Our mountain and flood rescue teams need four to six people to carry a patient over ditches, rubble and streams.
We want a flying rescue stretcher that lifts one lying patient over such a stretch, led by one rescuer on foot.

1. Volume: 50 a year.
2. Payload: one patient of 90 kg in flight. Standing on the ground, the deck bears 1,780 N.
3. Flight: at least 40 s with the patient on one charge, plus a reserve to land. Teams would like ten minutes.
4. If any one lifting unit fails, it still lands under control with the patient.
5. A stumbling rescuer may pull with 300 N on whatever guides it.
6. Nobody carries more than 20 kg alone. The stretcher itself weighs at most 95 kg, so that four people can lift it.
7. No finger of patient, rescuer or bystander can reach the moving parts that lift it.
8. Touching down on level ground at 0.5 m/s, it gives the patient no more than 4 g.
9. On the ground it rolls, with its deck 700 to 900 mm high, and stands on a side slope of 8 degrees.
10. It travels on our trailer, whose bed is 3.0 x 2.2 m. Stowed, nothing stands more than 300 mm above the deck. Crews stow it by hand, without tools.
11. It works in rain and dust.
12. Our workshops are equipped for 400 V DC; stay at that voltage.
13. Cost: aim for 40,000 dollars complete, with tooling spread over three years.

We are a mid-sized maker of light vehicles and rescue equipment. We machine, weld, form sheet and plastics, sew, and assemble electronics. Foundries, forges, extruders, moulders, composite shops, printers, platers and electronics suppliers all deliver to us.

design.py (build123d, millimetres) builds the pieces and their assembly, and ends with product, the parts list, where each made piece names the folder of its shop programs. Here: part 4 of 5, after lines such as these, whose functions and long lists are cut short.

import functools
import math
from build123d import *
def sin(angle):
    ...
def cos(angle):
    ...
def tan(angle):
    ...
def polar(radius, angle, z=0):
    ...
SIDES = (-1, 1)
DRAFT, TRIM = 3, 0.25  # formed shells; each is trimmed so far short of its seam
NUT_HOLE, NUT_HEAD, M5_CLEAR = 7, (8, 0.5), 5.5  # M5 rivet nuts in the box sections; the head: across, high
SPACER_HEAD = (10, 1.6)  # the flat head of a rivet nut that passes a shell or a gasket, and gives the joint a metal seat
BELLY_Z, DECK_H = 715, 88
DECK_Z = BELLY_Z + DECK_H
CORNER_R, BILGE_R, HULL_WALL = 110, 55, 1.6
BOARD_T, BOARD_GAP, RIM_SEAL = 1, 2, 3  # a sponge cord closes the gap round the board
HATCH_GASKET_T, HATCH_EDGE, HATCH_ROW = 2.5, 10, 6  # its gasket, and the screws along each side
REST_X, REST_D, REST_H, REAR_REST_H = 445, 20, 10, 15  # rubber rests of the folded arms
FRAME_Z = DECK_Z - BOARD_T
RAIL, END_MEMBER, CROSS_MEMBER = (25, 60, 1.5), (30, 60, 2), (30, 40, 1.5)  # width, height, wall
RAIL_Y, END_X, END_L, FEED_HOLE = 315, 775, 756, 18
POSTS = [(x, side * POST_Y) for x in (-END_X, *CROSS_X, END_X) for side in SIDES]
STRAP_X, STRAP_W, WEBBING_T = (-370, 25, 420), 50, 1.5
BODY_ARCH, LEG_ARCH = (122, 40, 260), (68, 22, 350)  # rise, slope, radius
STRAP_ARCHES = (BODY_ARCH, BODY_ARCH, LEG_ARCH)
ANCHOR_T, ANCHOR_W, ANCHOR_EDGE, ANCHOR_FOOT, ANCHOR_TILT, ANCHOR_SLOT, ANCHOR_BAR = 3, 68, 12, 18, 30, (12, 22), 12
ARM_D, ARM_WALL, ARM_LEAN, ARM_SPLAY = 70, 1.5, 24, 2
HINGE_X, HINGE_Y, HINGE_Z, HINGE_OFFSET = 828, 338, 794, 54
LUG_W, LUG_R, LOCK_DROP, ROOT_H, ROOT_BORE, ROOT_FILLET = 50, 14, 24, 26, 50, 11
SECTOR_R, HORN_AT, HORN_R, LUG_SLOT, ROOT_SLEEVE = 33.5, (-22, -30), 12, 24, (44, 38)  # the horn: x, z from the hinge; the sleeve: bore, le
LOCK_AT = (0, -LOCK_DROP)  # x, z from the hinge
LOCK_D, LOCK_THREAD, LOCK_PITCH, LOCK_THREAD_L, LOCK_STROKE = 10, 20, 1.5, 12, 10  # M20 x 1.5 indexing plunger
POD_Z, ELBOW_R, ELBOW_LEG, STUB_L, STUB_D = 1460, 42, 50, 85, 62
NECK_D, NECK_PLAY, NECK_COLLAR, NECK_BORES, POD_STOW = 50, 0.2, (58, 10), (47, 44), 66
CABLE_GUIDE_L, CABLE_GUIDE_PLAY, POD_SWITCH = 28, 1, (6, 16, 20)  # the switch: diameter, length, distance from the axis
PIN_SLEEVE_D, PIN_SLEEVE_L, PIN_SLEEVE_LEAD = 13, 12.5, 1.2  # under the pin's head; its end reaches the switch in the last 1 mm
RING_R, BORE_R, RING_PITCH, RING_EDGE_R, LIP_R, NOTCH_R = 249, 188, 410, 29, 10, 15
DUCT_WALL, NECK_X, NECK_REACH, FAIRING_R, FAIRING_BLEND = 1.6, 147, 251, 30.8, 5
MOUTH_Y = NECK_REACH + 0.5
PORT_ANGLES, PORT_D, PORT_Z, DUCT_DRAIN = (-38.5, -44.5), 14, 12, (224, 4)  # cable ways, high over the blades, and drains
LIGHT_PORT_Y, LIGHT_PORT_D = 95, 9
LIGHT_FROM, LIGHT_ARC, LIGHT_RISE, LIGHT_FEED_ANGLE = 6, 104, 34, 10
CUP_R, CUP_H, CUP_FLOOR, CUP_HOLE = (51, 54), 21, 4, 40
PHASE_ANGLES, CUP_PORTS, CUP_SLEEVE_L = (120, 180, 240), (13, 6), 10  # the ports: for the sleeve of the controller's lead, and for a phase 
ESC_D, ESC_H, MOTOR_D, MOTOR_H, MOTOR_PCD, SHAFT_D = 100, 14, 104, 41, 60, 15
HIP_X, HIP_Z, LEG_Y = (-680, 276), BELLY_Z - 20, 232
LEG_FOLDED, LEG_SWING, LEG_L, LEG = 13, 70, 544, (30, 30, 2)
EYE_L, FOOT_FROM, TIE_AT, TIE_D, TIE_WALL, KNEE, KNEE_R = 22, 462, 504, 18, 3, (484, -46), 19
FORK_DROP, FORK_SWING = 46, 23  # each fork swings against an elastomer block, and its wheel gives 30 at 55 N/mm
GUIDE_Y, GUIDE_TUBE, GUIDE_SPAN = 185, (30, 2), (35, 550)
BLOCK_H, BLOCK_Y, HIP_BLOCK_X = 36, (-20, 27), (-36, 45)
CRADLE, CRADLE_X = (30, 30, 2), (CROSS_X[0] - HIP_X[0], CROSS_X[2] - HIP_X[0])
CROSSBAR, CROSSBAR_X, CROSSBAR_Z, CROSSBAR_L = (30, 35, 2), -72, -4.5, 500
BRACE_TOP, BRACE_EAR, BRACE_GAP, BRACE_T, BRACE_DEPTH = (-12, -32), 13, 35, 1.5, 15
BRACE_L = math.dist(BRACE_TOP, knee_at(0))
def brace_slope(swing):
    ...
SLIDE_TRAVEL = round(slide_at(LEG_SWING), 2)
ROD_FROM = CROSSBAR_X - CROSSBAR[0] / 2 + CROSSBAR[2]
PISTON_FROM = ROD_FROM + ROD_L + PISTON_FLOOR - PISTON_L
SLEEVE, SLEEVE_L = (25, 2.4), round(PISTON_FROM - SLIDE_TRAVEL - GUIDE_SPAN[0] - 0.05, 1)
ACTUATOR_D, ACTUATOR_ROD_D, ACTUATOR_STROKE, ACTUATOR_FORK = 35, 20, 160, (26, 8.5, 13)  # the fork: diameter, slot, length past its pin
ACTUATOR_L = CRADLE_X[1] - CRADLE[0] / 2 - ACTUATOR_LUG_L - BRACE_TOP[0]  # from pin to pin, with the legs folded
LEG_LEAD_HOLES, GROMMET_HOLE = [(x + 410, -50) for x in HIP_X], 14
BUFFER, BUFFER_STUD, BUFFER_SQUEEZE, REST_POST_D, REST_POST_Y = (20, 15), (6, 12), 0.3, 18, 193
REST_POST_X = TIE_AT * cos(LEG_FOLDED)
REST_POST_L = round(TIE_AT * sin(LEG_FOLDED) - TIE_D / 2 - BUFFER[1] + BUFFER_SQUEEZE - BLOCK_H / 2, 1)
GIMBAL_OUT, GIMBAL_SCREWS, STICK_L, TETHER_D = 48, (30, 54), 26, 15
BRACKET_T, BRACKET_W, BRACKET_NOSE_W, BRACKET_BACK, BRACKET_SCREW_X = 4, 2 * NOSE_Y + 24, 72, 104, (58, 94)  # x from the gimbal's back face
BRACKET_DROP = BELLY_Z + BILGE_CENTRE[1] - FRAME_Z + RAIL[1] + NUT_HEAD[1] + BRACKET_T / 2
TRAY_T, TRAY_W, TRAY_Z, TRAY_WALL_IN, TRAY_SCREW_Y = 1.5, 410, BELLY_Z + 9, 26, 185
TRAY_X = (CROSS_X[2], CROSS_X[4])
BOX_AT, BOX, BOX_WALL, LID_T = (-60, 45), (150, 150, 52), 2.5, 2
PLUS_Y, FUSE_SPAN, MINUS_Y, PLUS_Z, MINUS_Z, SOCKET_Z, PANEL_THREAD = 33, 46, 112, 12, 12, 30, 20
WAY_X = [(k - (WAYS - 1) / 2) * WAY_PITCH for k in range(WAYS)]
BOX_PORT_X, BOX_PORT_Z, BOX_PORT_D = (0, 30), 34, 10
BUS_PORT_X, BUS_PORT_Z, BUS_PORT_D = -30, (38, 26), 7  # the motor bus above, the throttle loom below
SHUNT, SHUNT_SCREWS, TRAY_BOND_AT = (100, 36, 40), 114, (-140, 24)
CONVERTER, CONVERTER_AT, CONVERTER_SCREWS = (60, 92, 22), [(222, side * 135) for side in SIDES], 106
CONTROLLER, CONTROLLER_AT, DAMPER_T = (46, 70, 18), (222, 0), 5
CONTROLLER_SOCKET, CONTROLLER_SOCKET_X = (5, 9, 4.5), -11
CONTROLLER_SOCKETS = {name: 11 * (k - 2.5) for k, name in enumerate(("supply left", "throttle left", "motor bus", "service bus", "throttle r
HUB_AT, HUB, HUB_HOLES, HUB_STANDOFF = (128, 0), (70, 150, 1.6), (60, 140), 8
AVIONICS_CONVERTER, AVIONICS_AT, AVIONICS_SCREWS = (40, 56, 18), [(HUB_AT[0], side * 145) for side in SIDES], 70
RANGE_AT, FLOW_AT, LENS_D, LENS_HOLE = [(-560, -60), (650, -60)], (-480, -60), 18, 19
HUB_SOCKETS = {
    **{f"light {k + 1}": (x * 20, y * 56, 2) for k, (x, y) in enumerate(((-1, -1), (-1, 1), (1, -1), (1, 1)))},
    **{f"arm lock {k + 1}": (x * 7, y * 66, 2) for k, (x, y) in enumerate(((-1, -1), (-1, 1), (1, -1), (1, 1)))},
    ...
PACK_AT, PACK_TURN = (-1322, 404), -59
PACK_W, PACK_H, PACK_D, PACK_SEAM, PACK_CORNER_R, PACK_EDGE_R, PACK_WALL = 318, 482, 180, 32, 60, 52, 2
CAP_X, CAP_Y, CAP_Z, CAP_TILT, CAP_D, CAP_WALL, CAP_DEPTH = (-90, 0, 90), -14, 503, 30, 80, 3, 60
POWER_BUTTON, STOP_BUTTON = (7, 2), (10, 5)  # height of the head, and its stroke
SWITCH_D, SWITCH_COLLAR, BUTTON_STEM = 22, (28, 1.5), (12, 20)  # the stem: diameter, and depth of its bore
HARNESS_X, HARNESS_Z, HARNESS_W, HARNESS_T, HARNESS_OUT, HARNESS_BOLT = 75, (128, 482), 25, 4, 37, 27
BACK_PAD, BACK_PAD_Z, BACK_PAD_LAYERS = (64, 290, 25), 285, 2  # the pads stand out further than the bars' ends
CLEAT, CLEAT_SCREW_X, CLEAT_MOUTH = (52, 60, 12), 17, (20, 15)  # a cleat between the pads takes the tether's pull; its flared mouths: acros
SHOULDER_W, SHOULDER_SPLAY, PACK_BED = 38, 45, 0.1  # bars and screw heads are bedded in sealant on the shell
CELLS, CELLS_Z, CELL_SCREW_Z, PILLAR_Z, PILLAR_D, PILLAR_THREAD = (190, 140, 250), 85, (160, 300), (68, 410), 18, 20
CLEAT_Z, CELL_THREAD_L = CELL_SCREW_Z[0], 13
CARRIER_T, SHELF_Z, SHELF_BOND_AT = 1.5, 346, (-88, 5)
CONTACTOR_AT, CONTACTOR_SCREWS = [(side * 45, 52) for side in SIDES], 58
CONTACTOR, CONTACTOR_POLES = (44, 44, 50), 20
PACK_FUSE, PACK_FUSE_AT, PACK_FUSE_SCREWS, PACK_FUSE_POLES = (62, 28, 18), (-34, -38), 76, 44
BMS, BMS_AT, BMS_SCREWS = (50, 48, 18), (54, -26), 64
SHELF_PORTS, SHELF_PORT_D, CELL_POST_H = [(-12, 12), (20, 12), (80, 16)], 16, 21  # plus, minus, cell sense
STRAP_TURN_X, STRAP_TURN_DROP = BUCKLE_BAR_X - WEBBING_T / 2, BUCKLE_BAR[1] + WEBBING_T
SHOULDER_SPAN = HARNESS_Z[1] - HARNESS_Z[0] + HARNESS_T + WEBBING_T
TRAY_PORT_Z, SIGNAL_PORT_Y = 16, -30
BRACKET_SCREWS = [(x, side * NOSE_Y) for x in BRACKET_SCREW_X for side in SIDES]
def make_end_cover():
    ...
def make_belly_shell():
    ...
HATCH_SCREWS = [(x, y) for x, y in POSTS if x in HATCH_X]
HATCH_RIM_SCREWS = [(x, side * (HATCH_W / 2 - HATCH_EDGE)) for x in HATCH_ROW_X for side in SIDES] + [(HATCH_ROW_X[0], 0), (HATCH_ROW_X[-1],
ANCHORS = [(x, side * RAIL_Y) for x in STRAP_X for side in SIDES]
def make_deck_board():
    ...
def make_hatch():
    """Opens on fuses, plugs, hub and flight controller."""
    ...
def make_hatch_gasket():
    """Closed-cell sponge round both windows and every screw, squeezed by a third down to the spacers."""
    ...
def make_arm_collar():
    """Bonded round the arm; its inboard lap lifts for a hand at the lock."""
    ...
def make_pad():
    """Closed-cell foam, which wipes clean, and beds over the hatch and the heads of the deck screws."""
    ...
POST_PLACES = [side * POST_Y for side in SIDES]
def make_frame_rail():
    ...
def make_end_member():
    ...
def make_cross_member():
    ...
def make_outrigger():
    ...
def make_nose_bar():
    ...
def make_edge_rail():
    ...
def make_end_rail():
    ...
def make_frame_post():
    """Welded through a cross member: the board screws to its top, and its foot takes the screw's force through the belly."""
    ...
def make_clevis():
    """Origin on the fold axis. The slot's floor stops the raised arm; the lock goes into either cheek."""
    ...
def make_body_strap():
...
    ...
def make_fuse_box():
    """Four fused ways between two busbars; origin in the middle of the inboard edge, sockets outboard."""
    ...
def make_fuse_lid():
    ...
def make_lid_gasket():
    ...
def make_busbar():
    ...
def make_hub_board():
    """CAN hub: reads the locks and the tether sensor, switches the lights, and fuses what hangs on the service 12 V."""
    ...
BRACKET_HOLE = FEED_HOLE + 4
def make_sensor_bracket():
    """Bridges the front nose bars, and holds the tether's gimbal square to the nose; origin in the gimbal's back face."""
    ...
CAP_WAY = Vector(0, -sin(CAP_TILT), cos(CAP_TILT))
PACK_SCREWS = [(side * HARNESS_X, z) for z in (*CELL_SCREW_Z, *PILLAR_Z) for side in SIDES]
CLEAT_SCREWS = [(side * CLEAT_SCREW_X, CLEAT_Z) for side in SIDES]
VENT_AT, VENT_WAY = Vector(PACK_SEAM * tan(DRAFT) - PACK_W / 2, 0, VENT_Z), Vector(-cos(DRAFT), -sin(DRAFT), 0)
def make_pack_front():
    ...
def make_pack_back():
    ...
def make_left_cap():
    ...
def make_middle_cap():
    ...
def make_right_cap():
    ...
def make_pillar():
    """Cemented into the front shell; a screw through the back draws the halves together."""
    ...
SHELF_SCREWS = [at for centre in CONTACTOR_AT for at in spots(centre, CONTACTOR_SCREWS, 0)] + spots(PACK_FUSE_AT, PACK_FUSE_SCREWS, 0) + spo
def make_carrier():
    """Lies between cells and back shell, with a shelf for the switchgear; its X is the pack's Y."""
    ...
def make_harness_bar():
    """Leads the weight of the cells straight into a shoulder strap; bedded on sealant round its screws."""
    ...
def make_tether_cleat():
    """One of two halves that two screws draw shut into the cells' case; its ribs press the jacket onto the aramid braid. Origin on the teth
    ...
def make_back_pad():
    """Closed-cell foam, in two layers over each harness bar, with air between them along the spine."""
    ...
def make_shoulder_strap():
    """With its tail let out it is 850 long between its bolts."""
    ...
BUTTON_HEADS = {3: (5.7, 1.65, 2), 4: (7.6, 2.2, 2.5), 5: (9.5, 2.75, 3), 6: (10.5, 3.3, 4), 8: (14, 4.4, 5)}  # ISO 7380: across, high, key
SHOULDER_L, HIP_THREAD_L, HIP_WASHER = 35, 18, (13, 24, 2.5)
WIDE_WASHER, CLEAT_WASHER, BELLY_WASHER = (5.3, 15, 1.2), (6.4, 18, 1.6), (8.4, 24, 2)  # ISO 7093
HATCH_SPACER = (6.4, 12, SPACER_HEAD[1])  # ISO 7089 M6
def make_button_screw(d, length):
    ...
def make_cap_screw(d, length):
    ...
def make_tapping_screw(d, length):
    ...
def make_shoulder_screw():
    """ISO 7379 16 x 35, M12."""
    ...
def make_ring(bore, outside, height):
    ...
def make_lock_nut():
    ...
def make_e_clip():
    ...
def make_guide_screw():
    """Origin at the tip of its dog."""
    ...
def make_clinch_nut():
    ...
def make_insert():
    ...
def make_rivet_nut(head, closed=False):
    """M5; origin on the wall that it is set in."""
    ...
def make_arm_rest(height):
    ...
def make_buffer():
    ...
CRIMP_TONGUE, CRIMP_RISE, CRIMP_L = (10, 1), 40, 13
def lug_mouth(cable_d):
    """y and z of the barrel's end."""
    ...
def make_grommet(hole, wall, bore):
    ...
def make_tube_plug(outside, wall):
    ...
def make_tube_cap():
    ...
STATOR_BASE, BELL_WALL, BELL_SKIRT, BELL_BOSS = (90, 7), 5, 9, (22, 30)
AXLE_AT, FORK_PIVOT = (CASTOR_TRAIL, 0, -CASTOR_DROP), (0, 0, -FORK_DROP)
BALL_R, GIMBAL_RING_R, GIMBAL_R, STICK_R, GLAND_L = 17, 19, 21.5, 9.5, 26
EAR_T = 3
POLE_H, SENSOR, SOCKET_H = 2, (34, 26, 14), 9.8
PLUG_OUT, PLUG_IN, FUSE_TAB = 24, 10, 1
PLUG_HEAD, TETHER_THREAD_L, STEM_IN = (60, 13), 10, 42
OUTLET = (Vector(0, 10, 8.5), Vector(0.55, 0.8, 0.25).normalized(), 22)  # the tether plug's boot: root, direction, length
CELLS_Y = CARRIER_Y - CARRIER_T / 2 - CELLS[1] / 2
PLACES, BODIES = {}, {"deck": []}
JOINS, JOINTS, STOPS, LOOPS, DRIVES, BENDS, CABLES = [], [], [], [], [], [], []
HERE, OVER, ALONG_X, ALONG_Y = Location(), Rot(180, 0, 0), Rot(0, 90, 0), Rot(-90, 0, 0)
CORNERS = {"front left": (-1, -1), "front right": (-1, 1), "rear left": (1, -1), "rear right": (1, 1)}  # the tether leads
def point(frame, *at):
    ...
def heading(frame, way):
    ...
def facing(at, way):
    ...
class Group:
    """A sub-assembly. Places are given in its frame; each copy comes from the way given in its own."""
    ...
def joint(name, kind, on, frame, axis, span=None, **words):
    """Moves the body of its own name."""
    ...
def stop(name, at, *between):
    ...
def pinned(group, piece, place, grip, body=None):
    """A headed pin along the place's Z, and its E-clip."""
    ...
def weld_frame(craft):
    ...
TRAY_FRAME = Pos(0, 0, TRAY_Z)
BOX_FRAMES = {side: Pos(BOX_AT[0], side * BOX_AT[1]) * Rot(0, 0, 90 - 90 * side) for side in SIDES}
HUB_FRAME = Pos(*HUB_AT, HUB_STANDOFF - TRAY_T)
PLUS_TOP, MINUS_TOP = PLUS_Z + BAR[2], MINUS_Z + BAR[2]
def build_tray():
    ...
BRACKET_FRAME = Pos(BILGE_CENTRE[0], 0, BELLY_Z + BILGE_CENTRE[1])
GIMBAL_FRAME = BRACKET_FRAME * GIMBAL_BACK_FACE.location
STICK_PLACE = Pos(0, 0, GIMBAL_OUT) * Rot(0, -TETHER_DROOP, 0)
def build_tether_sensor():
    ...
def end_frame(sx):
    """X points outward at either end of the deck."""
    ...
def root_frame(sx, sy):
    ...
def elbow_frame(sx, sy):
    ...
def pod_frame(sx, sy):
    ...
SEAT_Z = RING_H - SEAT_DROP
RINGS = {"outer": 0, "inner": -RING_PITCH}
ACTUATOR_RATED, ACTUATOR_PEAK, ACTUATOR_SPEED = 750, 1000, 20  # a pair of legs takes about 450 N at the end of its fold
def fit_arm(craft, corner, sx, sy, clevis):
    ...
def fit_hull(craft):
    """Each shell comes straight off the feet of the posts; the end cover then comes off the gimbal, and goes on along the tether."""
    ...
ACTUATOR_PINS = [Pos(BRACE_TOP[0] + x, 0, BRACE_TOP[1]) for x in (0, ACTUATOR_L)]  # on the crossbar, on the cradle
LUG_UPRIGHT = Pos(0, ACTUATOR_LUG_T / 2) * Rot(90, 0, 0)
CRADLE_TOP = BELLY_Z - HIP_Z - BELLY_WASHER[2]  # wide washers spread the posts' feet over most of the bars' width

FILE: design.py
def build_cradle(end, hip):
    """Two guide tubes on two bars; an actuator between them moves the crossbar on its rods, and holds it wherever it stops."""
    cradle, slide = Group(f"{end} undercarriage", frame=hip), f"{end} slide"
    lanes = {side: Pos(0, side * GUIDE_Y) * (HERE if side > 0 else OVER) for side in SIDES}
    bars = cradle.put("Cradle bar", *[Pos(x, 0, CRADLE_TOP - CRADLE[1] / 2) * Rot(0, 0, 90) for x in CRADLE_X])
    blocks, tubes, stops, rests = {}, {}, [], [Pos(REST_POST_X, side * REST_POST_Y, -BLOCK_H / 2 - REST_POST_L) for side in SIDES]
    for (side, lane), rest in zip(lanes.items(), rests):
        blocks[side] = cradle.put("Hip block", lane, way=(0, 1, 0), join=("weld", bars[0]))
        tail = cradle.put("Tail block", lane * Pos(CRADLE_X[1], 0), way=(0, 1, 0), join=("weld", bars[1]))
        tubes[side] = cradle.put("Guide tube", Pos(GUIDE_SPAN[0], side * GUIDE_Y) * ALONG_X, travel=GUIDE_TUBE_L, join=("weld", blocks[side], tail))
        cradle.put("Rest post", rest, way=(0, 0, -1), join=("weld", tail))
    cradle.put("Actuator lug", ACTUATOR_PINS[1] * Rot(0, 0, 180) * LUG_UPRIGHT, way=(1, 0, 0), join=("weld", bars[1]))
    cradle.put("Leg buffer", *rests, way=(0, 0, -1))
    for side, lane in lanes.items():
        along = lambda x: lane * Pos(x, 0) * ALONG_X
        bush = cradle.put("Guide bush", along(HIP_BLOCK_X[0]), way=(0, 0, -1), join=("press", blocks[side]))
        runner = Group(f"{end} rod {side:+}", slide, hip)
        rod = runner.put("Slide rod", along(ROD_FROM))
        sleeve = runner.put("Stop sleeve", along(PISTON_FROM - SLEEVE_L), travel=SLEEVE_L + 30, join=("glue", rod))
        runner.put("Piston", along(PISTON_FROM), join=("press", rod))
        cradle.take(runner, (1, 0, 0), GUIDE_SPAN[1] - ROD_FROM + 10)
        cradle.put("Tube plug", Pos(GUIDE_SPAN[1], side * GUIDE_Y) * ALONG_X, join=("press", tubes[side]))
        stops.append((bush, blocks[side], sleeve))

    bar, across = Group(f"{end} crossbar", slide, hip), Pos(CROSSBAR_X, 0, CROSSBAR_Z) * Rot(0, 0, -90)
    tube = bar.put("Crossbar", across)
    fold_stops = bar.put("Fold stop", *[Pos(CROSSBAR_X + CROSSBAR[0] / 2, side * GUIDE_Y) * ALONG_X for side in SIDES], join=("weld", tube))
    pivots = [Pos(BRACE_TOP[0], side * LEG_Y, BRACE_TOP[1]) for side in SIDES]
    lugs = bar.put("Brace lug", *pivots, way=(1, 0, 0), join=("weld", tube))
    bar.put("Actuator lug", ACTUATOR_PINS[0] * LUG_UPRIGHT, way=(1, 0, 0), join=("weld", tube))
    for side, pivot, lug in zip(SIDES, pivots, lugs):
        bar.put("Pivot bush", pivot * Rot(-90 * side, 0, 0), join=("press", lug))
        bar.put("Tube cap", across * Plane((side * CROSSBAR_L / 2, 0, 0), x_dir=(0, 1, 0), z_dir=(side, 0, 0)).location, join=("press", tube))
    cradle.take(bar, (-1, 0, 0), 120)
    cradle.put("Rod screw", *[Pos(CROSSBAR_X - CROSSBAR[0] / 2, side * GUIDE_Y) * Rot(0, -90, 0) for side in SIDES], body=slide)
    parts = ("Actuator case", None, HERE), ("Actuator rod", slide, Pos(0, 0, ACTUATOR_L) * Rot(0, 180, 0))
    actuator = cradle.unit(ACTUATOR_PINS[1] * Rot(0, -90, 0), *parts, way=(-1, 0, 0))
    for place, body in zip(ACTUATOR_PINS, (slide, None)):
        pinned(cradle, "Actuator pin", place * ALONG_Y, ACTUATOR_FORK[0], body)
    joint(slide, "slide", "deck", hip, (-1, 0, 0), [0, SLIDE_TRAVEL])
    DRIVES.append({"joint": slide, "by": actuator, "rated": ACTUATOR_RATED, "peak": ACTUATOR_PEAK, "speed": ACTUATOR_SPEED, "brake": True})
    stop(slide, 0, fold_stops[0], stops[0][0])
    stop(slide, SLIDE_TRAVEL, *stops[0][1:])
    return cradle, actuator


BRACE_RANGE = [0, round(brace_slope(LEG_SWING) - brace_slope(0), 2)]


def fit_undercarriage(craft, end, hip_x):
    """The front castors swivel; the rear ones stay locked straight, so that they always trail toward the foot end.

    The flight controller lowers the legs in the hover, before every landing, and comes down at 0.5 m/s; the sprung forks take twice that.
    With the arms up it stands on a side slope of 12 degrees with the swivels locked, and of 10 with them turned inward.
    """
    hip, name = Pos(hip_x, 0, HIP_Z), f"{end} legs"
    cradle, actuator = build_cradle(end, hip)
    legs = Group(name, name, hip * Rot(0, LEG_FOLDED, 0))
    tie, eyes = legs.put("Tie rod", Pos(TIE_AT, 0) * ALONG_Y), {}
    for side in SIDES:
        leg = Pos(0, side * LEG_Y)
        foot = legs.put("Leg foot", leg, way=(0, side, 0), join=("weld", tie))
        tube = legs.put("Leg tube", leg * Pos((EYE_L + FOOT_FROM) / 2, 0), way=(-1, 0, 0), join=("weld", foot))
        eyes[side] = (legs.put("Leg eye", leg, way=(-1, 0, 0), join=("weld", tube)), foot)
    for side, hand in zip(SIDES, ("left", "right")):
        leg = Pos(0, side * LEG_Y)
        for bush, (x, z), owner in zip(("Hip bush", "Pivot bush"), ((0, 0), KNEE), eyes[side]):
            legs.put(bush, leg * Pos(x, 0, z) * Rot(-90 * side, 0, 0), join=("press", owner))
        legs.put("Tie plug", Pos(TIE_AT, side * TIE_L / 2) * Rot(-90 * side, 0, 0), join=("press", tie))
        castor, wheel, seat = f"{end} {hand} castor" if end == "front" else name, f"{end} {hand} wheel", leg * FOOT_FACE.location
        sprung, axle = f"{end} {hand} fork", Pos(AXLE_AT) * ALONG_Y
        parts = ("Castor stem", None, HERE), ("Castor head", castor, HERE), ("Castor cushion", castor, HERE), ("Castor fork", sprung, HERE), ("Wheel", wheel, axle)
        stem, head, block, fork, _ = legs.unit(seat, *parts, way=(0, 0, -1))
        if castor != name:
            joint(castor, "hinge", name, legs.frame * seat, (0, 0, 1), after={name: LEG_SWING}, holds_by=[stem, head])
        joint(sprung, "hinge", castor, legs.frame * seat * Pos(FORK_PIVOT), (0, -1, 0), [0, FORK_SWING], after={name: LEG_SWING}, holds_by=[block, fork])
        BENDS.append([block, fork])
        joint(wheel, "hinge", sprung, legs.frame * seat * axle, (0, 0, 1))
    cradle.take(legs, (cos(LEG_FOLDED), 0, -sin(LEG_FOLDED)), LEG_L + 60)
    for side, hand in zip(SIDES, ("left", "right")):
        brace, outward = f"{end} {hand} brace", Rot(-90 * side, 0, 0)
        cradle.put("Hip washer", Pos(0, side * (GUIDE_Y + BLOCK_Y[1])) * outward, way=(0, side, 0), travel=45)
        cradle.put("Hip screw", Pos(0, side * (GUIDE_Y + BLOCK_Y[1] + HIP_WASHER[2] + SHOULDER_L)) * outward)
        top = Pos(BRACE_TOP[0], side * LEG_Y, BRACE_TOP[1]) * Rot(0, brace_slope(0), 0)
        cradle.put("Brace", top, way=(0, 0, -1), travel=100, body=brace)
        for x in (0, BRACE_L):
            pinned(cradle, "Brace pin", top * Pos(x, 0) * outward * Rot(0, 0, 90 + 90 * side), BRACE_W, brace)
        joint(brace, "hinge", f"{end} slide", hip * top, (0, 1, 0), BRACE_RANGE)
        LOOPS.append({"between": [brace, name], "at": point(hip * top, BRACE_L, 0, 0), "axis": [0, 1, 0]})
    joint(name, "hinge", "deck", hip, (0, 1, 0), [0, LEG_SWING], holds_by=actuator)
    seats = [Pos(x, y, CRADLE_TOP) for x in CRADLE_X for y in POST_PLACES]
    cradle.put("Belly washer", *seats)
    craft.take(cradle, (0, 0, -1), 100)
    craft.put("Cradle screw", *[hip * place * Pos(0, 0, -CRADLE[2]) * OVER for place in seats])


def fit_straps(craft):
    for x, arch in zip(STRAP_X, STRAP_ARCHES):
        belt, halves = Group(f"strap at {x}", frame=Pos(x, 0, DECK_Z)), [Rot(0, 0, 90 * side) for side in SIDES]
        belt.put("Buckle", Pos(0, 0, arch[0] - STRAP_TURN_DROP / 2) * halves[0])
        for half in halves:
            belt.put("Anchor plate", half * Pos(RAIL_Y, 0))
            belt.in_place("threaded", "Body strap" if arch == BODY_ARCH else "Leg strap", half)
        craft.take(belt, (0, 0, 1), 150)
    craft.put("Anchor screw", *[Pos(x, y, DECK_Z + ANCHOR_T) for x, y in ANCHORS])


# The pack stands on the drafted foot of its front half
PACK_GROUND = Pos(PACK_AT) * Rot(0, 0, PACK_TURN)
PACK_FRAME = PACK_GROUND * Pos(0, PACK_SEAM) * Rot(DRAFT, 0, 0) * Pos(0, -PACK_SEAM)
CAP_FRAMES = [Pos(x, CAP_Y, CAP_Z) * Rot(CAP_TILT, 0, 0) for x in CAP_X]
CLEAT_Y = PACK_D / 2 + PACK_BED + CLEAT[2]
CLEAT_PLACE = Pos(0, CLEAT_Y, CLEAT_Z) * ALONG_Y

def build_pack():
    pack, front, battery = [Group(name, frame=PACK_FRAME) for name in ("pack", "pack front", "battery")]
    back_face, sideways = PACK_D / 2, Rot(0, 0, 90)
    carrier = battery.put("Carrier", sideways)
    battery.put("Clinch nut", *[Pos(x, y, SHELF_Z - CARRIER_T) * OVER for x, y in (*SHELF_SCREWS, SHELF_BOND_AT)], join=("press", carrier))
    battery.put("Bond screw", Pos(*SHELF_BOND_AT, SHELF_Z))
    battery.put("Contactor", *[Pos(x, y, SHELF_Z) for x, y in CONTACTOR_AT])
    battery.put("Pack fuse", Pos(*PACK_FUSE_AT, SHELF_Z))
    battery.put("Battery manager", Pos(*BMS_AT, SHELF_Z))
    battery.put("Unit screw", *[Pos(x, y, SHELF_Z + EAR_T) for x, y in SHELF_SCREWS])
    battery.put("Cell module", Pos(0, CELLS_Y, CELLS_Z), way=(0, 0, -1), travel=280)
    back = pack.put("Pack back", HERE)
    pack.take(battery, (0, -1, 0), 100)
    for side in SIDES:
        harness, bar_at = Group(f"harness {side:+}", frame=PACK_FRAME), Pos(side * HARNESS_X, back_face + PACK_BED) * sideways
        harness.put("Harness bar", bar_at)
        low = bar_at * Pos(HARNESS_BOLT, 0, HARNESS_Z[0] - (HARNESS_T + WEBBING_T) / 2)
        splayed = low * Rot(0, 0, -side * SHOULDER_SPLAY)
        harness.put("Strap adjuster", splayed, way=(0, 0, -1), travel=20)
        harness.in_place("threaded", "Shoulder strap", splayed)
        ends = [low * OVER * Pos(0, 0, WEBBING_T / 2), low * Pos(0, 0, SHOULDER_SPAN + WEBBING_T / 2)]
        harness.put("Strap washer", *ends)
        harness.put("Strap screw", *[place * Pos(0, 0, WIDE_WASHER[2]) for place in ends])
        harness.put("Strap nut", *[place * Pos(0, 0, -WEBBING_T - HARNESS_T) * OVER for place in ends], travel=20)
        pack.take(harness, (0, 1, 0), 60)
    screws = {z: [Pos(x, back_face + PACK_BED + HARNESS_T * (z > HARNESS_Z[0]), z) * ALONG_Y for x, own in PACK_SCREWS if own == z] for z in (*CELL_SCREW_Z, *PILLAR_Z)}
    pack.put("Pack screw", *[place for z in CELL_SCREW_Z for place in screws[z]], travel=25)
    pack.put("Tether cleat", CLEAT_PLACE)
    pack.put("Tether cleat", CLEAT_PLACE * OVER, way=(0, 0, -1))
    seats = [CLEAT_PLACE * Pos(x, 0, CLEAT[2]) for x, _ in CLEAT_SCREWS]
    pack.put("Cleat washer", *seats)
    pack.put("Cleat screw", *[place * Pos(0, 0, CLEAT_WASHER[2]) for place in seats])

    shell = front.put("Pack front", HERE)
    front.put("Pillar", *[Pos(x, back_face - PACK_WALL, z) * Rot(90, 0, 0) for x, z in PACK_SCREWS if z in PILLAR_Z], way=(0, 0, -1), travel=130, join=("glue", shell))
    for side, switch, place in zip(("Left", "Middle", "Right"), (None, ("Power", POWER_BUTTON[1]), ("Stop", STOP_BUTTON[1])), CAP_FRAMES):
        top = Group(f"{side.lower()} cap", frame=PACK_FRAME * place)
        JOINS.append([top.put(f"{side} cap", HERE), shell, "glue"])
        if switch:
            kind, stroke = switch
            body = f"{kind.lower()} button"
            parts = top.unit(HERE, (f"{kind} switch", None, HERE), (f"{kind} button", body, HERE))
            joint(body, "slide", "deck", top.frame, (0, 0, -1), [0, stroke], holds_by=parts)
        else:
            top.put("Tether plug", HERE)
        top.put("Button nut" if switch else "Socket nut", Pos(0, 0, -CAP_WALL) * OVER)
        front.take(top, CAP_WAY, 80)
    vent_at = facing(VENT_AT, VENT_WAY)
    front.put("Vent", vent_at)
    front.put("Panel nut", vent_at * Pos(0, 0, -PACK_WALL) * OVER)
    pack.put("Pack gasket", Pos(0, PACK_SEAM, PACK_H / 2) * Rot(90, 0, 0), travel=150)
    pack.take(front, (0, -1, 0), 200)
    pack.put("Pillar screw", *[place for z in PILLAR_Z for place in screws[z]], travel=25)
    for side in SIDES:
        under = back  # the lowest layer is on self-adhesive hook-and-loop tape, and peels off
        for layer in range(BACK_PAD_LAYERS):
            under = pack.put("Back pad", Pos(side * HARNESS_X, back_face + layer * BACK_PAD[2], BACK_PAD_Z) * ALONG_Y, join=("glue", under))
    return pack


def build_craft():
    craft = Group("craft")
    clevises = weld_frame(craft)
    craft.take(build_tray(), (0, 0, -1), 100)
    craft.put("Frame screw", *[Pos(x, y, FRAME_Z - CROSS_MEMBER[1] - NUT_HEAD[1] - TRAY_T) * OVER for x, y in TRAY_SCREWS])
    craft.take(build_tether_sensor(), (0, 0, -1), 100)
    craft.put("Frame screw", *[BRACKET_FRAME * Pos(x, y, -BRACKET_DROP - BRACKET_T / 2) * OVER for x, y in BRACKET_SCREWS])
    craft.put("Feed grommet", Pos(-END_X + END_MEMBER[0] / 2, 0, FRAME_Z - END_MEMBER[1] / 2) * Rot(0, -90, 0), way=(0, 0, -1), travel=45)
    board = craft.put("Deck board", Pos(0, 0, FRAME_Z))
    craft.put("Rim seal", Pos(0, 0, DECK_Z), join=("glue", board))
    craft.put("Board nut", *[Pos(x, y, DECK_Z) for x, y in HATCH_RIM_SCREWS], join=("crimp", board))
    craft.put("Deck screw", *[Pos(x, y, DECK_Z) for x, y in POSTS if (x, y) not in HATCH_SCREWS])
    for corner, signs in CORNERS.items():
        fit_arm(craft, corner, *signs, clevises[corner])
    fit_hull(craft)
    for end, hip_x in zip(("front", "rear"), HIP_X):
        fit_undercarriage(craft, end, hip_x)
    craft.put("Hatch gasket", Pos(0, 0, DECK_Z + (SPACER_HEAD[1] - HATCH_GASKET_T) / 2), join=("glue", board))
    craft.put("Hatch spacer", *[Pos(x, y, DECK_Z) for x, y in HATCH_SCREWS])
    hatch = Pos(0, 0, DECK_Z + SPACER_HEAD[1])
    craft.put("Hatch", hatch)
    craft.put("Deck screw", *[hatch * Pos(x, y, BOARD_T) for x, y in HATCH_SCREWS])
    craft.put("Hatch screw", *[hatch * Pos(x, y, BOARD_T) for x, y in HATCH_RIM_SCREWS])
    craft.put("Pad", Pos(0, 0, DECK_Z), join=("glue", board))  # on self-adhesive hook-and-loop tape, and peels off
    fit_straps(craft)
    craft.take(build_pack(), (0, 0, 1), 50)  # worn or set down, and tied to the craft by the tether alone; listed with the deck
    return craft.steps



MOTOR_CABLE, MAIN, FEED, BRANCH, SIGNAL = 9, 9, 7, 4, 3  # diameters: 2 x 4 mm2 with throttle and CAN, 25 mm2, 16 mm2, 4 mm2, signal cores in one sheath
MOTOR_LANES, LIGHT_LANE, POD_LANE, LOCK_LANE, LANE_Z, UNDER_Z = (252, 263), 275, 280, 286, BELLY_Z + 21, BELLY_Z + 14
SLACK_AT, PACK_SLACK_Z = (816, 205), 270  # centre of the loops beside each hinge; bottom of those beside the cells
TETHER_ON_PACK = [(-45, 42, 552), (2, 86, 534), (2, 106, 480), (0, 104, 400)]
# From the cleat 2 m are free, and trail from under the foot of the worn pack. Set down, the spare lies in a bight behind it, and is draped over its shoulder
TETHER_SPARE = [(0, 125, 62), (-4, 180, 15), (-22, 260, 8), (-70, 400, 8), (-125, 495, 8), (-200, 520, 8), (-255, 445, 8), (-222, 340, 8), (-165, 255, 30), (-120, 200, 130), (-85, 176, 280)]
TETHER_DRAPED = [(-45, 165, 400), (0, 134, 455), (42, 88, 473), (75, 80, 473), (115, 82, 469)]
TETHER_LINE = [(-1165, 305, 463), (-1118, 262, 458), (-1066, 206, 470), (-1025, 146, 495), (-998, 86, 537), (-984, 44, 592), (-980, 18, 655), (-975, 0, 706)]


def on(body, frame, *points, hand=1):
    """Corners of a run on one body; hand -1 mirrors them across the frame's XZ."""
    return [(body, Vector(point(frame, x, hand * y, z))) for x, y, z in points]


def cable(d, colour, corners, radius=None):
    """Straight runs between the corners, with a round bend at each."""
    dots = [at for _, at in corners]
    legs = [b - a for a, b in zip(dots, dots[1:])]
    ways = [leg.normalized() for leg in legs]
    wants = [0, *((radius or 4 * d) * tan(a.get_angle(b) / 2) for a, b in zip(ways, ways[1:])), 0]
    through = [(corners[0][0], dots[0], ways[0])]
    for k in range(1, len(legs)):
        reach = wants[k] / max(1, *((wants[n] + wants[n + 1]) / legs[n].length for n in (k - 1, k)))
        through += [(corners[k - 1][0], dots[k] - ways[k - 1] * reach, ways[k - 1]), (corners[k][0], dots[k] + ways[k] * reach, ways[k])]
    through.append((corners[-1][0], dots[-1], ways[-1]))
    kept = [stop for stop, after in zip(through, through[1:]) if (after[1] - stop[1]).length > 1] + through[-1:]
    CABLES.append({"d": d, "finish": f"{colour} rubber", "through": [[body, point(HERE, *at), heading(HERE, way)] for body, at, way in kept]})


def from_hub(name, level, *points, aside=0):
    """Up out of a socket of the hub to a level over the tray, then on through points in the tray's frame."""
    x, y, z = (HUB_FRAME * Pos(*HUB_SOCKETS[name][:2]) * Pos(0, aside, HUB[2] + SOCKET_H)).position
    return on("deck", TRAY_FRAME, (x, y, z), (x, y, level), *points)


def from_controller(name, level, *points):
    """The same out of a socket of the flight controller."""
    x, y = CONTROLLER_AT[0] + CONTROLLER_SOCKET_X, CONTROLLER_SOCKETS[name]
    return on("deck", TRAY_FRAME, (x, y, DAMPER_T + CONTROLLER[2] + CONTROLLER_SOCKET[2]), (x, y, level), *points)


def up_arm(corner, sx, sy, lane, level, offset, way, reach):
    """Round a slack loop on the belly, which gives 170 of which the fold draws 130, then through root, tube and elbow to a way in the cable guide."""
    hand, arm = sx * sy, f"{corner} arm"
    drop = (HINGE_Z - offset * sin(ARM_LEAN) - level) / cos(ARM_LEAN)
    x = HINGE_X + offset * cos(ARM_LEAN) - drop * sin(ARM_LEAN)
    back, turn_y = 2 * SLACK_AT[0] - x, SLACK_AT[1] + SLACK_AT[0] - x
    run = on("deck", end_frame(sx), (back, lane, level), (back, turn_y, level), (x, turn_y, level), hand=hand)
    run += on(arm, root_frame(sx, sy), (offset, 0, -drop), (offset, 0, 60), hand=hand)
    aside, over = in_root(way)
    bend = [(3 - over / 2, -aside, over)] if over < ELBOW_R / 3 else [(3 - over / 2, -aside, -over / 2), (over, -aside, over)]
    run += on(arm, elbow_frame(sx, sy), (3 - over / 2, -aside / 2, -140), *bend, hand=hand)
    return run + on(f"{corner} pod", elbow_frame(sx, sy), (reach, -aside, over), hand=hand)


def wire_corner(k, corner, sx, sy):
    hand, end, pod, body = sx * sy, end_frame(sx), pod_frame(sx, sy), f"{corner} pod"
    plug_y, plug_z, side_z, tied_z = BOX_AT[1] + BOX[1] + PLUG_OUT, TRAY_Z + SOCKET_Z, SEAT_Z + CUP_FLOOR + ESC_H / 2, SEAT_Z - MOTOR_CABLE / 2 - 0.5
    guide_x = POD_PIN_X - CABLE_GUIDE_L / 2
    # The motor cables are tied to the end member, and to each vane that they pass under; the ties are left out
    ports = [[polar(r, angle, PORT_Z) for r in (200, 165)] for angle in PORT_ANGLES]
    lead = [Vector(r, 0, side_z) for r in (112, ESC_D / 2)]
    across_outer = [polar(120, -80, tied_z), polar(115, -135, tied_z), Vector(-140, 0, PORT_Z), Vector(165 - RING_PITCH, 0, PORT_Z)]
    in_pod = {"outer": [*ports[0], polar(126, -28, tied_z - 2), *lead], "inner": ports[1] + across_outer + [at - (RING_PITCH, 0, 0) for at in lead]}
    for (ring, x), way, lane, offset, (way_x, way_z) in zip(RINGS.items(), WAY_X[:1:-1], MOTOR_LANES, (56.5, 46), MOTOR_WAYS[::-1]):
        start, port = sx * BOX_AT[0] + way, in_pod[ring][0]
        run = on("deck", end, (start, plug_y, plug_z), (start, lane, plug_z), (560, lane, plug_z), (620, lane, UNDER_Z), hand=hand)
        run += up_arm(corner, sx, sy, lane, UNDER_Z, offset, (way_x, way_z), guide_x)
        in_neck = [(NECK_X + way_x, 10 - MOUTH_Y, way_z), (port.X, port.Y - 45, PORT_Z)]
        cable(MOTOR_CABLE, "orange", run + on(body, pod, *in_neck, *map(tuple, in_pod[ring]), hand=hand), 32)
        for angle, colour in zip(PHASE_ANGLES, ("red", "yellow", "blue")):
            loop = [polar(ESC_D / 2, angle, side_z), polar(76, angle, side_z), polar(76, angle + 22, SEAT_Z - 3.5), polar(STATOR_BASE[0] / 2, angle + 22, SEAT_Z - 3.5)]
            cable(BRANCH, colour, on(body, pod * Pos(x, 0), *map(tuple, loop)))

    def to_lane(name, lane):
        x = HUB_AT[0] + HUB_SOCKETS[name][0]
        return from_hub(name, 34, (x, sy * 195, 34), (x, sy * 235, LANE_Z - TRAY_Z), (x, sy * lane, LANE_Z - TRAY_Z))

    light_y, (way_x, way_z) = LIGHT_PORT_Y - MOUTH_Y, LIGHT_WAY_AT
    in_neck = [(NECK_X + way_x, 10 - MOUTH_Y, way_z), (NECK_X + 5, light_y - 32, -12), (NECK_X + 8, light_y, 0)]
    in_shell = [(NECK_X + 37, light_y, 0), polar(236, -25), polar(236, -5), on_shoulder(LIGHT_FEED_ANGLE, -15), on_shoulder(LIGHT_FEED_ANGLE)]
    run = to_lane(f"light {k + 1}", LIGHT_LANE) + up_arm(corner, sx, sy, LIGHT_LANE, LANE_Z, 68, LIGHT_WAY_AT, guide_x)
    cable(SIGNAL, "black", run + on(body, pod, *in_neck, *map(tuple, in_shell), hand=hand))
    switch_x = POD_PIN_X - PIN_SLEEVE_D / 2 - POD_SWITCH[1]
    cable(SIGNAL, "grey", to_lane(f"pod lock {k + 1}", POD_LANE) + up_arm(corner, sx, sy, POD_LANE, LANE_Z, 64, POD_SWITCH_AT, switch_x))
    lock_x, lock_z = HINGE_X + LOCK_AT[0], HINGE_Z + LOCK_AT[1] - LOCK_THREAD / 2
    cable(SIGNAL, "grey", to_lane(f"arm lock {k + 1}", LOCK_LANE) + on("deck", end, (lock_x, LOCK_LANE, LANE_Z), (lock_x, LOCK_LANE, lock_z), hand=hand))


def wire_fuse_box(side):
    frame, inside, start = TRAY_FRAME * BOX_FRAMES[side], BOX[1] - PLUG_IN, SHUNT[1] / 2 - BOX_AT[1]

    def from_lug(d, x, y, z, way, level):
        """Out of a lug's barrel, toward +Y or -Y, up to a level."""
        out, up = lug_mouth(d)
        return [(x, y + way * out, z + up), (x, y + way * (out + (level - z - up) / tan(CRIMP_RISE)), level)]

    cable(FEED, "red", on("deck", frame, *from_lug(FEED, 0, PLUS_Y, PLUS_TOP, -1, BOX_PORT_Z), (BOX_PORT_X[0], start, BOX_PORT_Z)))
    across = [(x, y, BOX_PORT_Z) for x, y in ((0, 68), (BOX_PORT_X[1], 22), (BOX_PORT_X[1], start))]
    cable(FEED, "black", on("deck", frame, *from_lug(FEED, 0, MINUS_Y, MINUS_TOP, -1, BOX_PORT_Z), *across))
    for x in WAY_X:
        over = [(x - 5, MINUS_Y + 5, SOCKET_Z + 3), (x - 5, inside, SOCKET_Z + 3)]
        cable(BRANCH, "red", on("deck", frame, *from_lug(BRANCH, x, PLUS_Y + FUSE_SPAN, PLUS_TOP + FUSE_TAB, 1, SOCKET_Z + 3), *over))
        cable(BRANCH, "black", on("deck", frame, *from_lug(BRANCH, x, MINUS_Y, MINUS_TOP, 1, SOCKET_Z + 0.5), (x, inside, SOCKET_Z + 0.5)))
    hand, (bus_z, throttle_z) = "right" if side > 0 else "left", BUS_PORT_Z
    bus = from_hub(f"bus {hand}", 32, (35, side * (BOX_AT[1] - 16), 32), (0, side * (BOX_AT[1] - 16), bus_z))
    throttle = from_controller(f"throttle {hand}", 48, (100, side * 38, 48), (78, side * 38, throttle_z + 1), (30, side * (BOX_AT[1] - 13), throttle_z))
    for run, aisle, z, colour in ((bus, -16, bus_z, "grey"), (throttle, -13, throttle_z, "white")):
        level = z - 1
        cable(SIGNAL, colour, run + on("deck", frame, (BUS_PORT_X, aisle, z), (BUS_PORT_X, 100, z), (WAY_X[0] + 6, inside - 14, level), (WAY_X[0] + 6, inside, level)))
        for a, b in zip(WAY_X, WAY_X[1:]):  # on from socket to socket
            cable(SIGNAL, colour, on("deck", frame, (a + 6, inside, level), (a + 6, inside - 12, z), (b - 6, inside - 12, z), (b - 6, inside, level)))
    converter_x, converter_y = CONVERTER_AT[0][0] - CONVERTER[0] / 2, abs(CONVERTER_AT[0][1])
    supply = [(SHUNT_AT[0] + SHUNT[0] / 2, 10, 22), (40, 10, 22), (80, 92, 22), (165, 92, 22), (175, converter_y - 30, 14), (converter_x, converter_y - 30, 14)]
    cable(BRANCH, "orange", on("deck", TRAY_FRAME, *supply, hand=side))
    cable(SIGNAL, "red", from_hub(f"supply {1 + (side > 0)}", 40, (converter_x + 20, side * (converter_y - 20), 40), (converter_x + 20, side * (converter_y - 20), CONVERTER[2])))
    x, y = AVIONICS_AT[1]
    tap_lead = [(SHUNT_AT[0] + SHUNT[0] / 2, 10, 8), (40, 10, 8), (86, 100, 8), (86, y, 8), (x - AVIONICS_CONVERTER[0] / 2, y, 8)]
    cable(BRANCH, "orange", on("deck", TRAY_FRAME, *tap_lead, hand=side))
    cable(SIGNAL, "red", from_controller(f"supply {hand}", 46, (x + 10, side * (y - 16), 46), (x + 10, side * (y - 16), AVIONICS_CONVERTER[2])))


def wire_deck():
    for side in SIDES:
        wire_fuse_box(side)
    cable(BRANCH, "green", on("deck", TRAY_FRAME, (SHUNT_AT[0] - SHUNT[0] / 2, 12, 30), (*TRAY_BOND_AT, 30), (*TRAY_BOND_AT, BUTTON_HEADS[4][1])))

    cable(SIGNAL, "grey", from_hub("bus tether", 32, (45, 0, 32), (SHUNT_AT[0] + SHUNT[0] / 2, 0, 32)))

    # Four leads share the front signal port and the aisle beside the power module
    def aisle(k):
        y, z = SIGNAL_PORT_Y + 3.4 * cos(90 * k), TRAY_PORT_Z + 3.4 * sin(90 * k)
        return [(20, y, z), (TRAY_X[0] - 30, y, z)]

    run = from_hub("tether sensor", 36, (65, HUB_SOCKETS["tether sensor"][1], 36), *aisle(1))
    run += on("deck", HERE, (-300, -20, LANE_Z), (-600, -20, LANE_Z), (-END_X + 40, -55, UNDER_Z), (-END_X - 105, -55, UNDER_Z))
    cable(SIGNAL, "grey", run + on("deck", GIMBAL_FRAME, (0, -55, 20), (0, -GIMBAL_R, 20)))
    to_front = from_hub("legs 2", 34, (110, 44, 34), (65, -25, 34), *aisle(2))
    to_rear = from_hub("legs 1", 32, (230, -34, 32), (TRAY_X[1] - 40, -34, TRAY_PORT_Z), (TRAY_X[1] + 30, -34, TRAY_PORT_Z))
    for run, (x, y) in zip((to_front, to_rear), LEG_LEAD_HOLES):
        axis_z = HIP_Z + BRACE_TOP[1]
        cable(BRANCH, "black", run + on("deck", HERE, (x, y, TRAY_Z + TRAY_PORT_Z), (x, y, axis_z), (x, -ACTUATOR_D / 2, axis_z)))

    front, rear, level = CONTROLLER_AT[0] - CONTROLLER[0] / 2, CONTROLLER_AT[0] + CONTROLLER[0] / 2, DAMPER_T + CONTROLLER[2] / 2
    for side, bus in zip(SIDES, ("motor bus", "service bus")):
        cable(SIGNAL, "grey", from_hub("controller", 42, aside=2.5 * side) + from_controller(bus, 42)[::-1])
    sensor_z = BELLY_Z + HULL_WALL + SENSOR[2] / 2
    for k, (x, y) in enumerate((RANGE_AT[0], FLOW_AT)):
        run = on("deck", TRAY_FRAME, (front, -16 - 5 * k, level + 4), (front - 16, -16 - 5 * k, level + 4), (front - 36, -16 - 5 * k, 28), (70, -18 - 3 * k, 28), *aisle(3 + k))
        cable(SIGNAL, "grey", run + on("deck", HERE, (-300, -28 - 4 * k, sensor_z), (x, -28 - 4 * k, sensor_z), (x, y + SENSOR[1] / 2, sensor_z)))
    x, y = RANGE_AT[1]
    run = on("deck", TRAY_FRAME, (rear, SIGNAL_PORT_Y, TRAY_PORT_Z), (TRAY_X[1] + 30, SIGNAL_PORT_Y, TRAY_PORT_Z))
    cable(SIGNAL, "grey", run + on("deck", HERE, (x - 100, y, sensor_z), (x - SENSOR[0] / 2, y, sensor_z)))


def wire_pack():
    def arch(d, colour, start, end, top):
        cable(d, colour, on("deck", PACK_FRAME, start, (*start[:2], top), (*end[:2], top), end))

    def to_cap(d, colour, start, top, x, y, k, at):
        """Down and up again beside the cells, which gives 300 of slack to lay the front aside, and into the stem under a cap."""
        loop = [(*start[:2], top), (x, start[1], top), (x, start[1], PACK_SLACK_Z), (x, y, PACK_SLACK_Z), (x, y, 400 if k == 0 else 436)]
        cable(d, colour, on("deck", PACK_FRAME, start, *loop) + on("deck", PACK_FRAME * CAP_FRAMES[k], (*at, -STEM_IN - 26), (*at, -STEM_IN)))

    plus, minus, sense = [(x, y, CELLS_Z + CELLS[2] + CELL_POST_H) for x, y in SHELF_PORTS]
    fuse = [(PACK_FUSE_AT[0] + side * PACK_FUSE_POLES / 2, PACK_FUSE_AT[1], SHELF_Z + PACK_FUSE[2] + POLE_H) for side in SIDES]
    poles = [[(x + side * CONTACTOR_POLES / 2, y, SHELF_Z + CONTACTOR[2] + POLE_H) for side in SIDES] for x, y in CONTACTOR_AT]
    manager = lambda x, y: (BMS_AT[0] + x, BMS_AT[1] + y, SHELF_Z + BMS[2])
    arch(MAIN, "red", plus, fuse[1], 396)
    arch(MAIN, "red", fuse[0], poles[0][1], 428)
    arch(MAIN, "black", minus, poles[1][1], 428)
    to_cap(MAIN, "red", poles[0][0], 432, -114, -8, 0, (8, 0))
    to_cap(MAIN, "black", poles[1][0], 444, -126, -8, 0, (-8, 0))
    to_cap(BRANCH, "green", (*SHELF_BOND_AT, SHELF_Z + BUTTON_HEADS[4][1]), 384, -138, 32, 0, (-14, 12))
    arch(SIGNAL, "grey", sense, manager(18, 10), 380)
    for (x, y), own in zip(CONTACTOR_AT, (-14, 4)):
        start, coil = manager(own, 18), (x + 10, y - CONTACTOR[1] / 2, SHELF_Z + 42)
        cable(SIGNAL, "grey", on("deck", PACK_FRAME, start, (*start[:2], coil[2]), (coil[0], coil[1] - 16, coil[2]), coil))
    to_cap(SIGNAL, "grey", manager(-20, -20), 440, -106, -20, 0, (0, -14))
    for n, (k, colour) in enumerate(((1, "red"), (1, "black"), (2, "red"), (2, "black"))):
        to_cap(SIGNAL, colour, manager(-8 * n, -12), 426 + 4 * n, 118 + 4 * n, 14, k, (4 if colour == "black" else -4, 0))


def wire_tether():
    """One length from the pack's plug, through the cleat on its back and the gimbal's gland, to the power module."""
    root, way, length = OUTLET
    port_z, member_z = TRAY_Z + TRAY_PORT_Z, FRAME_Z - END_MEMBER[1] / 2
    run = on("deck", PACK_FRAME * CAP_FRAMES[0], tuple(root + way * length), tuple(root + way * (length + 12))) + on("deck", PACK_FRAME, *TETHER_ON_PACK)
    run += on("deck", PACK_FRAME, *[(0, CLEAT_Y, CLEAT_Z + z) for z in (120, 50, 0, -45)]) + on("deck", PACK_GROUND, *TETHER_SPARE)
    run += on("deck", PACK_FRAME, *TETHER_DRAPED) + on("deck", HERE, *TETHER_LINE)
    run += on("tether yaw", GIMBAL_FRAME * STICK_PLACE, (0, 0, STICK_L + 4), (0, 0, 0)) + on("deck", GIMBAL_FRAME, (0, 0, GLAND_L - 8), (0, 0, -4), (0, 0, -30))
    feed = [(-END_X + x, 0, member_z) for x in (-50, -20, 20, 45)] + [(-END_X + x, 0, port_z) for x in (100, 130)]
    cable(TETHER_D, "light grey", run + on("deck", HERE, *feed, (SHUNT_AT[0] - SHUNT[0] / 2, 0, port_z)), 400)


def wire_craft():
    for k, (corner, signs) in enumerate(CORNERS.items()):
        wire_corner(k, corner, *signs)
    wire_deck()
    wire_pack()
    wire_tether()
    return CABLES


# ---------------------------------------------------------------- the product

BAR_ALLOY, STRONG_ALLOY, SHEET = "aluminium 6061-T6", "aluminium 7075-T6", "aluminium 5052-H32"
STAINLESS, PIN_STEEL, ACETAL = "stainless steel 304", "stainless steel 303", "acetal (POM)"
WHITE_PLASTIC, WHITE_PAINT, GREY_PLASTIC, ORANGE = "#dcdcd6 plastic", "#dcdcd6 paint", "#565652 plastic", "#e8641e plastic"
DARK_PAINT, DARK_ANODISED, WHITE_SPONGE = "#333331 paint", "#3a3836 aluminium", "#dcdcd6 foam"
MOTOR = "brushless outrunner motor 400 V 17 kW, on sealed bearings 6002 and 6902"
PLUNGER = "indexing plunger M20 x 1.5, pin 10, spring-loaded, with rest position and a switch that closes in the last 1 mm"
ACTUATOR = "in-line linear actuator 12 V 30 W, stroke 160, 750 N, self-locking to 3000 N, sealed, with limit switches, CAN, soft start and a current limit of 4 A"
CASTOR = "shock-absorbing castor 110, 100 kg, M12 stem, elastomer spring with 30 of travel, with wheel brake and swivel lock"
POWER_SWITCH = "mushroom push button 22 mm, 12 V"
STOP_SWITCH = "latching mushroom stop button 22 mm, 12 V, turn to release, two break contacts"
GIMBAL = "two-axis Hall gimbal 12 V with load cell, centring spring and a gland for a 15 cable"


def placed(piece, shape):
    return [place * shape for place in PLACES[piece]]


def made(folder, material, finish):
    return {"folder": folder, "material": material, "finish": finish}


def bought(name, finish, material, grams, *threads):
    return {"bought": name, "finish": finish, "material": material, "grams": grams, **({"threads": list(threads)} if threads else {})}


def thread(d, pitch, start, end, at=(0, 0), male=False):
    x, y = tuple(at)[:2]
    return {"male": male, "d": d, "pitch": pitch, "from": [x, y, start], "to": [x, y, end]}


def each(joint_name, value, among=CORNERS):
    return {f"{name} {joint_name}": value for name in among}


def rotors(turns):
    return {f"{corner} {ring} rotor": 360 * turns for corner in CORNERS for ring in RINGS}


BUTTON_THREAD = thread(SWITCH_D, 1, -CAP_WALL, -16, male=True)
ENDS, FRONT, REAR = ("front", "rear"), ("front left", "front right"), ("rear left", "rear right")

if __name__ == "__main__":
    order = build_craft()
    assembly = Compound(children=[
        *placed("Frame rail", make_frame_rail()),  # Frame rail
        *placed("End member", make_end_member()),  # End member
        *placed("Cross member", make_cross_member()),  # Cross member
        *placed("Outrigger", make_outrigger()),  # Outrigger
        *placed("Nose bar", make_nose_bar()),  # Nose bar
        *placed("Edge rail", make_edge_rail()),  # Edge rail
        *placed("End rail", make_end_rail()),  # End rail
        *placed("Frame post", make_frame_post()),  # Frame post
        *placed("Clevis", make_clevis()),  # Clevis
        *placed("Deck board", make_deck_board()),  # Deck board
        *placed("Hatch", make_hatch()),  # Hatch
        *placed("Hatch gasket", make_hatch_gasket()),  # Hatch gasket
        *placed("Arm collar", make_arm_collar()),  # Arm collar
        *placed("End cover", make_end_cover()),  # End cover
        *placed("Belly shell", make_belly_shell()),  # Belly shell
        *placed("Pad", make_pad()),  # Pad
        *placed("Body strap", make_body_strap()),  # Body strap
        *placed("Leg strap", make_leg_strap()),  # Leg strap
        *placed("Anchor plate", make_anchor_plate()),  # Anchor plate
        *placed("Anchor post", make_anchor_post()),  # Anchor post
        *placed("Arm root", make_arm_root()),  # Arm root
        *placed("Rear arm root", make_rear_arm_root()),  # Rear arm root
        *placed("Arm tube", make_arm_tube()),  # Arm tube
        *placed("Elbow", make_elbow()),  # Elbow
        *placed("Hinge pin", make_hinge_pin()),  # Hinge pin
        *placed("Hinge bush", make_hinge_bush()),  # Hinge bush
        *placed("Pin sleeve", make_pin_sleeve()),  # Pin sleeve
        *placed("Right neck", make_right_neck()),  # Right neck
        *placed("Left neck", make_left_neck()),  # Left neck
        *placed("Cable guide", make_cable_guide()),  # Cable guide
        *placed("Right outer hoop", make_right_outer_hoop()),  # Right outer hoop
        *placed("Left outer hoop", make_left_outer_hoop()),  # Left outer hoop
        *placed("Inner hoop", make_inner_hoop()),  # Inner hoop
        *placed("Right outer band", make_right_outer_band()),  # Right outer band
        *placed("Left outer band", make_left_outer_band()),  # Left outer band
        *placed("Inner band", make_inner_band()),  # Inner band
        *placed("Right duct shell", make_right_duct_shell()),  # Right duct shell
        *placed("Left duct shell", make_left_duct_shell()),  # Left duct shell
        *placed("Right lower shell", make_right_lower_shell()),  # Right lower shell
        *placed("Left lower shell", make_left_lower_shell()),  # Left lower shell
        *placed("Spider", make_spider()),  # Spider
        *placed("Outlet guard", make_outlet_guard()),  # Outlet guard
        *placed("Inlet rim", make_inlet_rim()),  # Inlet rim
        *placed("Ccw fan", make_ccw_fan()),  # Ccw fan
        *placed("Cw fan", make_cw_fan()),  # Cw fan
        *placed("Fan clamp", make_fan_clamp()),  # Fan clamp
        *placed("Cradle bar", make_cradle_bar()),  # Cradle bar
        *placed("Hip block", make_hip_block()),  # Hip block
        *placed("Tail block", make_tail_block()),  # Tail block
        *placed("Rest post", make_rest_post()),  # Rest post
        *placed("Actuator lug", make_actuator_lug()),  # Actuator lug
        *placed("Actuator pin", make_actuator_pin()),  # Actuator pin
        *placed("Guide tube", make_guide_tube()),  # Guide tube
        *placed("Guide bush", make_guide_bush()),  # Guide bush
        *placed("Stop sleeve", make_stop_sleeve()),  # Stop sleeve
        *placed("Slide rod", make_slide_rod()),  # Slide rod
        *placed("Piston", make_piston()),  # Piston
        *placed("Crossbar", make_crossbar()),  # Crossbar
        *placed("Fold stop", make_fold_stop()),  # Fold stop
        *placed("Brace lug", make_brace_lug()),  # Brace lug
        *placed("Pivot bush", make_pivot_bush()),  # Pivot bush
        *placed("Hip bush", make_hip_bush()),  # Hip bush
        *placed("Leg eye", make_leg_eye()),  # Leg eye
        *placed("Leg tube", make_leg_tube()),  # Leg tube
        *placed("Leg foot", make_leg_foot()),  # Leg foot
        *placed("Tie rod", make_tie_rod()),  # Tie rod
        *placed("Brace", make_brace()),  # Brace
        *placed("Brace pin", make_brace_pin()),  # Brace pin
        *placed("Tray", make_tray()),  # Tray
        *placed("Fuse box", make_fuse_box()),  # Fuse box
        *placed("Fuse lid", make_fuse_lid()),  # Fuse lid
        *placed("Lid gasket", make_lid_gasket()),  # Lid gasket
        *placed("Busbar", make_busbar()),  # Busbar
        *placed("Hub board", make_hub_board()),  # Hub board
        *placed("Sensor bracket", make_sensor_bracket()),  # Sensor bracket
        *placed("Pack front", make_pack_front()),  # Pack front
        *placed("Pack back", make_pack_back()),  # Pack back
        *placed("Left cap", make_left_cap()),  # Left cap
        *placed("Middle cap", make_middle_cap()),  # Middle cap
        *placed("Right cap", make_right_cap()),  # Right cap
        *placed("Pillar", make_pillar()),  # Pillar
        *placed("Carrier", make_carrier()),  # Carrier
        *placed("Harness bar", make_harness_bar()),  # Harness bar
        *placed("Tether cleat", make_tether_cleat()),  # Tether cleat
        *placed("Shoulder strap", make_shoulder_strap()),  # Shoulder strap
        *placed("Back pad", make_back_pad()),  # Back pad
        *placed("Frame screw", make_button_screw(5, 16)),  # Frame screw
        *placed("Guard screw", make_button_screw(5, 16)),  # Guard screw
        *placed("Spider screw", make_button_screw(5, 16)),  # Spider screw
        *placed("Unit screw", make_button_screw(4, 8)),  # Unit screw
        *placed("Bond screw", make_button_screw(4, 6)),  # Bond screw
        *placed("Clinch nut", make_clinch_nut()),  # Clinch nut
        *placed("Box screw", make_tapping_screw(3.5, 13)),  # Box screw
        *placed("Board screw", make_button_screw(3, 6)),  # Board screw
        *placed("Gimbal screw", make_cap_screw(4, 10)),  # Gimbal screw
        *placed("Terminal screw", make_button_screw(5, 8)),  # Terminal screw
        *placed("Fan screw", make_button_screw(5, 16)),  # Fan screw
        *placed("Strap screw", make_button_screw(5, 16)),  # Strap screw
        *placed("Deck screw", make_button_screw(6, 12)),  # Deck screw
        *placed("Hatch screw", make_button_screw(5, 12)),  # Hatch screw
        *placed("Pack screw", make_button_screw(6, 16)),  # Pack screw
        *placed("Pillar screw", make_button_screw(6, 20)),  # Pillar screw
        *placed("Cleat screw", make_button_screw(6, 40)),  # Cleat screw
        *placed("Motor screw", make_button_screw(6, 30)),  # Motor screw
        *placed("Belly screw", make_button_screw(8, 20)),  # Belly screw
        *placed("Anchor screw", make_button_screw(8, 20)),  # Anchor screw
        *placed("Rod screw", make_button_screw(8, 16)),  # Rod screw
        *placed("Cradle screw", make_cap_screw(8, 20)),  # Cradle screw
        *placed("Strap nut", make_lock_nut()),  # Strap nut
        *placed("Hip washer", make_ring(*HIP_WASHER)),  # Hip washer
        *placed("Hatch spacer", make_ring(*HATCH_SPACER)),  # Hatch spacer
        *placed("Clip", make_e_clip()),  # Clip
        *placed("Insert", make_insert()),  # Insert
        *placed("Standoff", make_ring(3, 4.2, HUB_STANDOFF)),  # Standoff
        *placed("Arm rest", make_arm_rest(REST_H)),  # Arm rest
        *placed("Rear arm rest", make_arm_rest(REAR_REST_H)),  # Rear arm rest
        *placed("Leg buffer", make_buffer()),  # Leg buffer
        *placed("Guide screw", make_guide_screw()),  # Guide screw
        *placed("Hip screw", make_shoulder_screw()),  # Hip screw
        *placed("Strap washer", make_ring(*WIDE_WASHER)),  # Strap washer
        *placed("Cleat washer", make_ring(*CLEAT_WASHER)),  # Cleat washer
        *placed("Belly washer", make_ring(*BELLY_WASHER)),  # Belly washer
        *placed("Small rivet nut", make_rivet_nut(NUT_HEAD)),  # Small rivet nut
        *placed("Spacer nut", make_rivet_nut(SPACER_HEAD)),  # Spacer nut
        *placed("Board nut", make_rivet_nut(SPACER_HEAD, closed=True)),  # Board nut
        *placed("Tube cap", make_tube_cap()),  # Tube cap
        *placed("Tube plug", make_tube_plug(*GUIDE_TUBE)),  # Tube plug
        *placed("Tie plug", make_tube_plug(TIE_D, TIE_WALL)),  # Tie plug
        *placed("Feed grommet", make_grommet(FEED_HOLE, END_MEMBER[0], TETHER_D)),  # Feed grommet
        *placed("Tray grommet", make_grommet(FEED_HOLE, TRAY_T, TETHER_D)),  # Tray grommet
        *placed("Lead grommet", make_grommet(GROMMET_HOLE, HULL_WALL, 4)),  # Lead grommet
        *placed("Box grommet", make_grommet(BOX_PORT_D, BOX_WALL, FEED)),  # Box grommet
        *placed("Bus grommet", make_grommet(BUS_PORT_D, BOX_WALL, SIGNAL)),  # Bus grommet
        *placed("Root sleeve", make_ring(ROOT_SLEEVE[0], ROOT_BORE, ROOT_SLEEVE[1])),  # Root sleeve
        *placed("Cup sleeve", make_ring(MOTOR_CABLE, CUP_PORTS[0], CUP_SLEEVE_L)),  # Cup sleeve
        *placed("Bracket sleeve", make_ring(TETHER_D, BRACKET_HOLE, BRACKET_T + 2)),  # Bracket sleeve
        *placed("Neck grommet", make_grommet(LIGHT_PORT_D, (NECK_D - NECK_PLAY - NECK_BORES[1]) / 2, 5)),  # Neck grommet
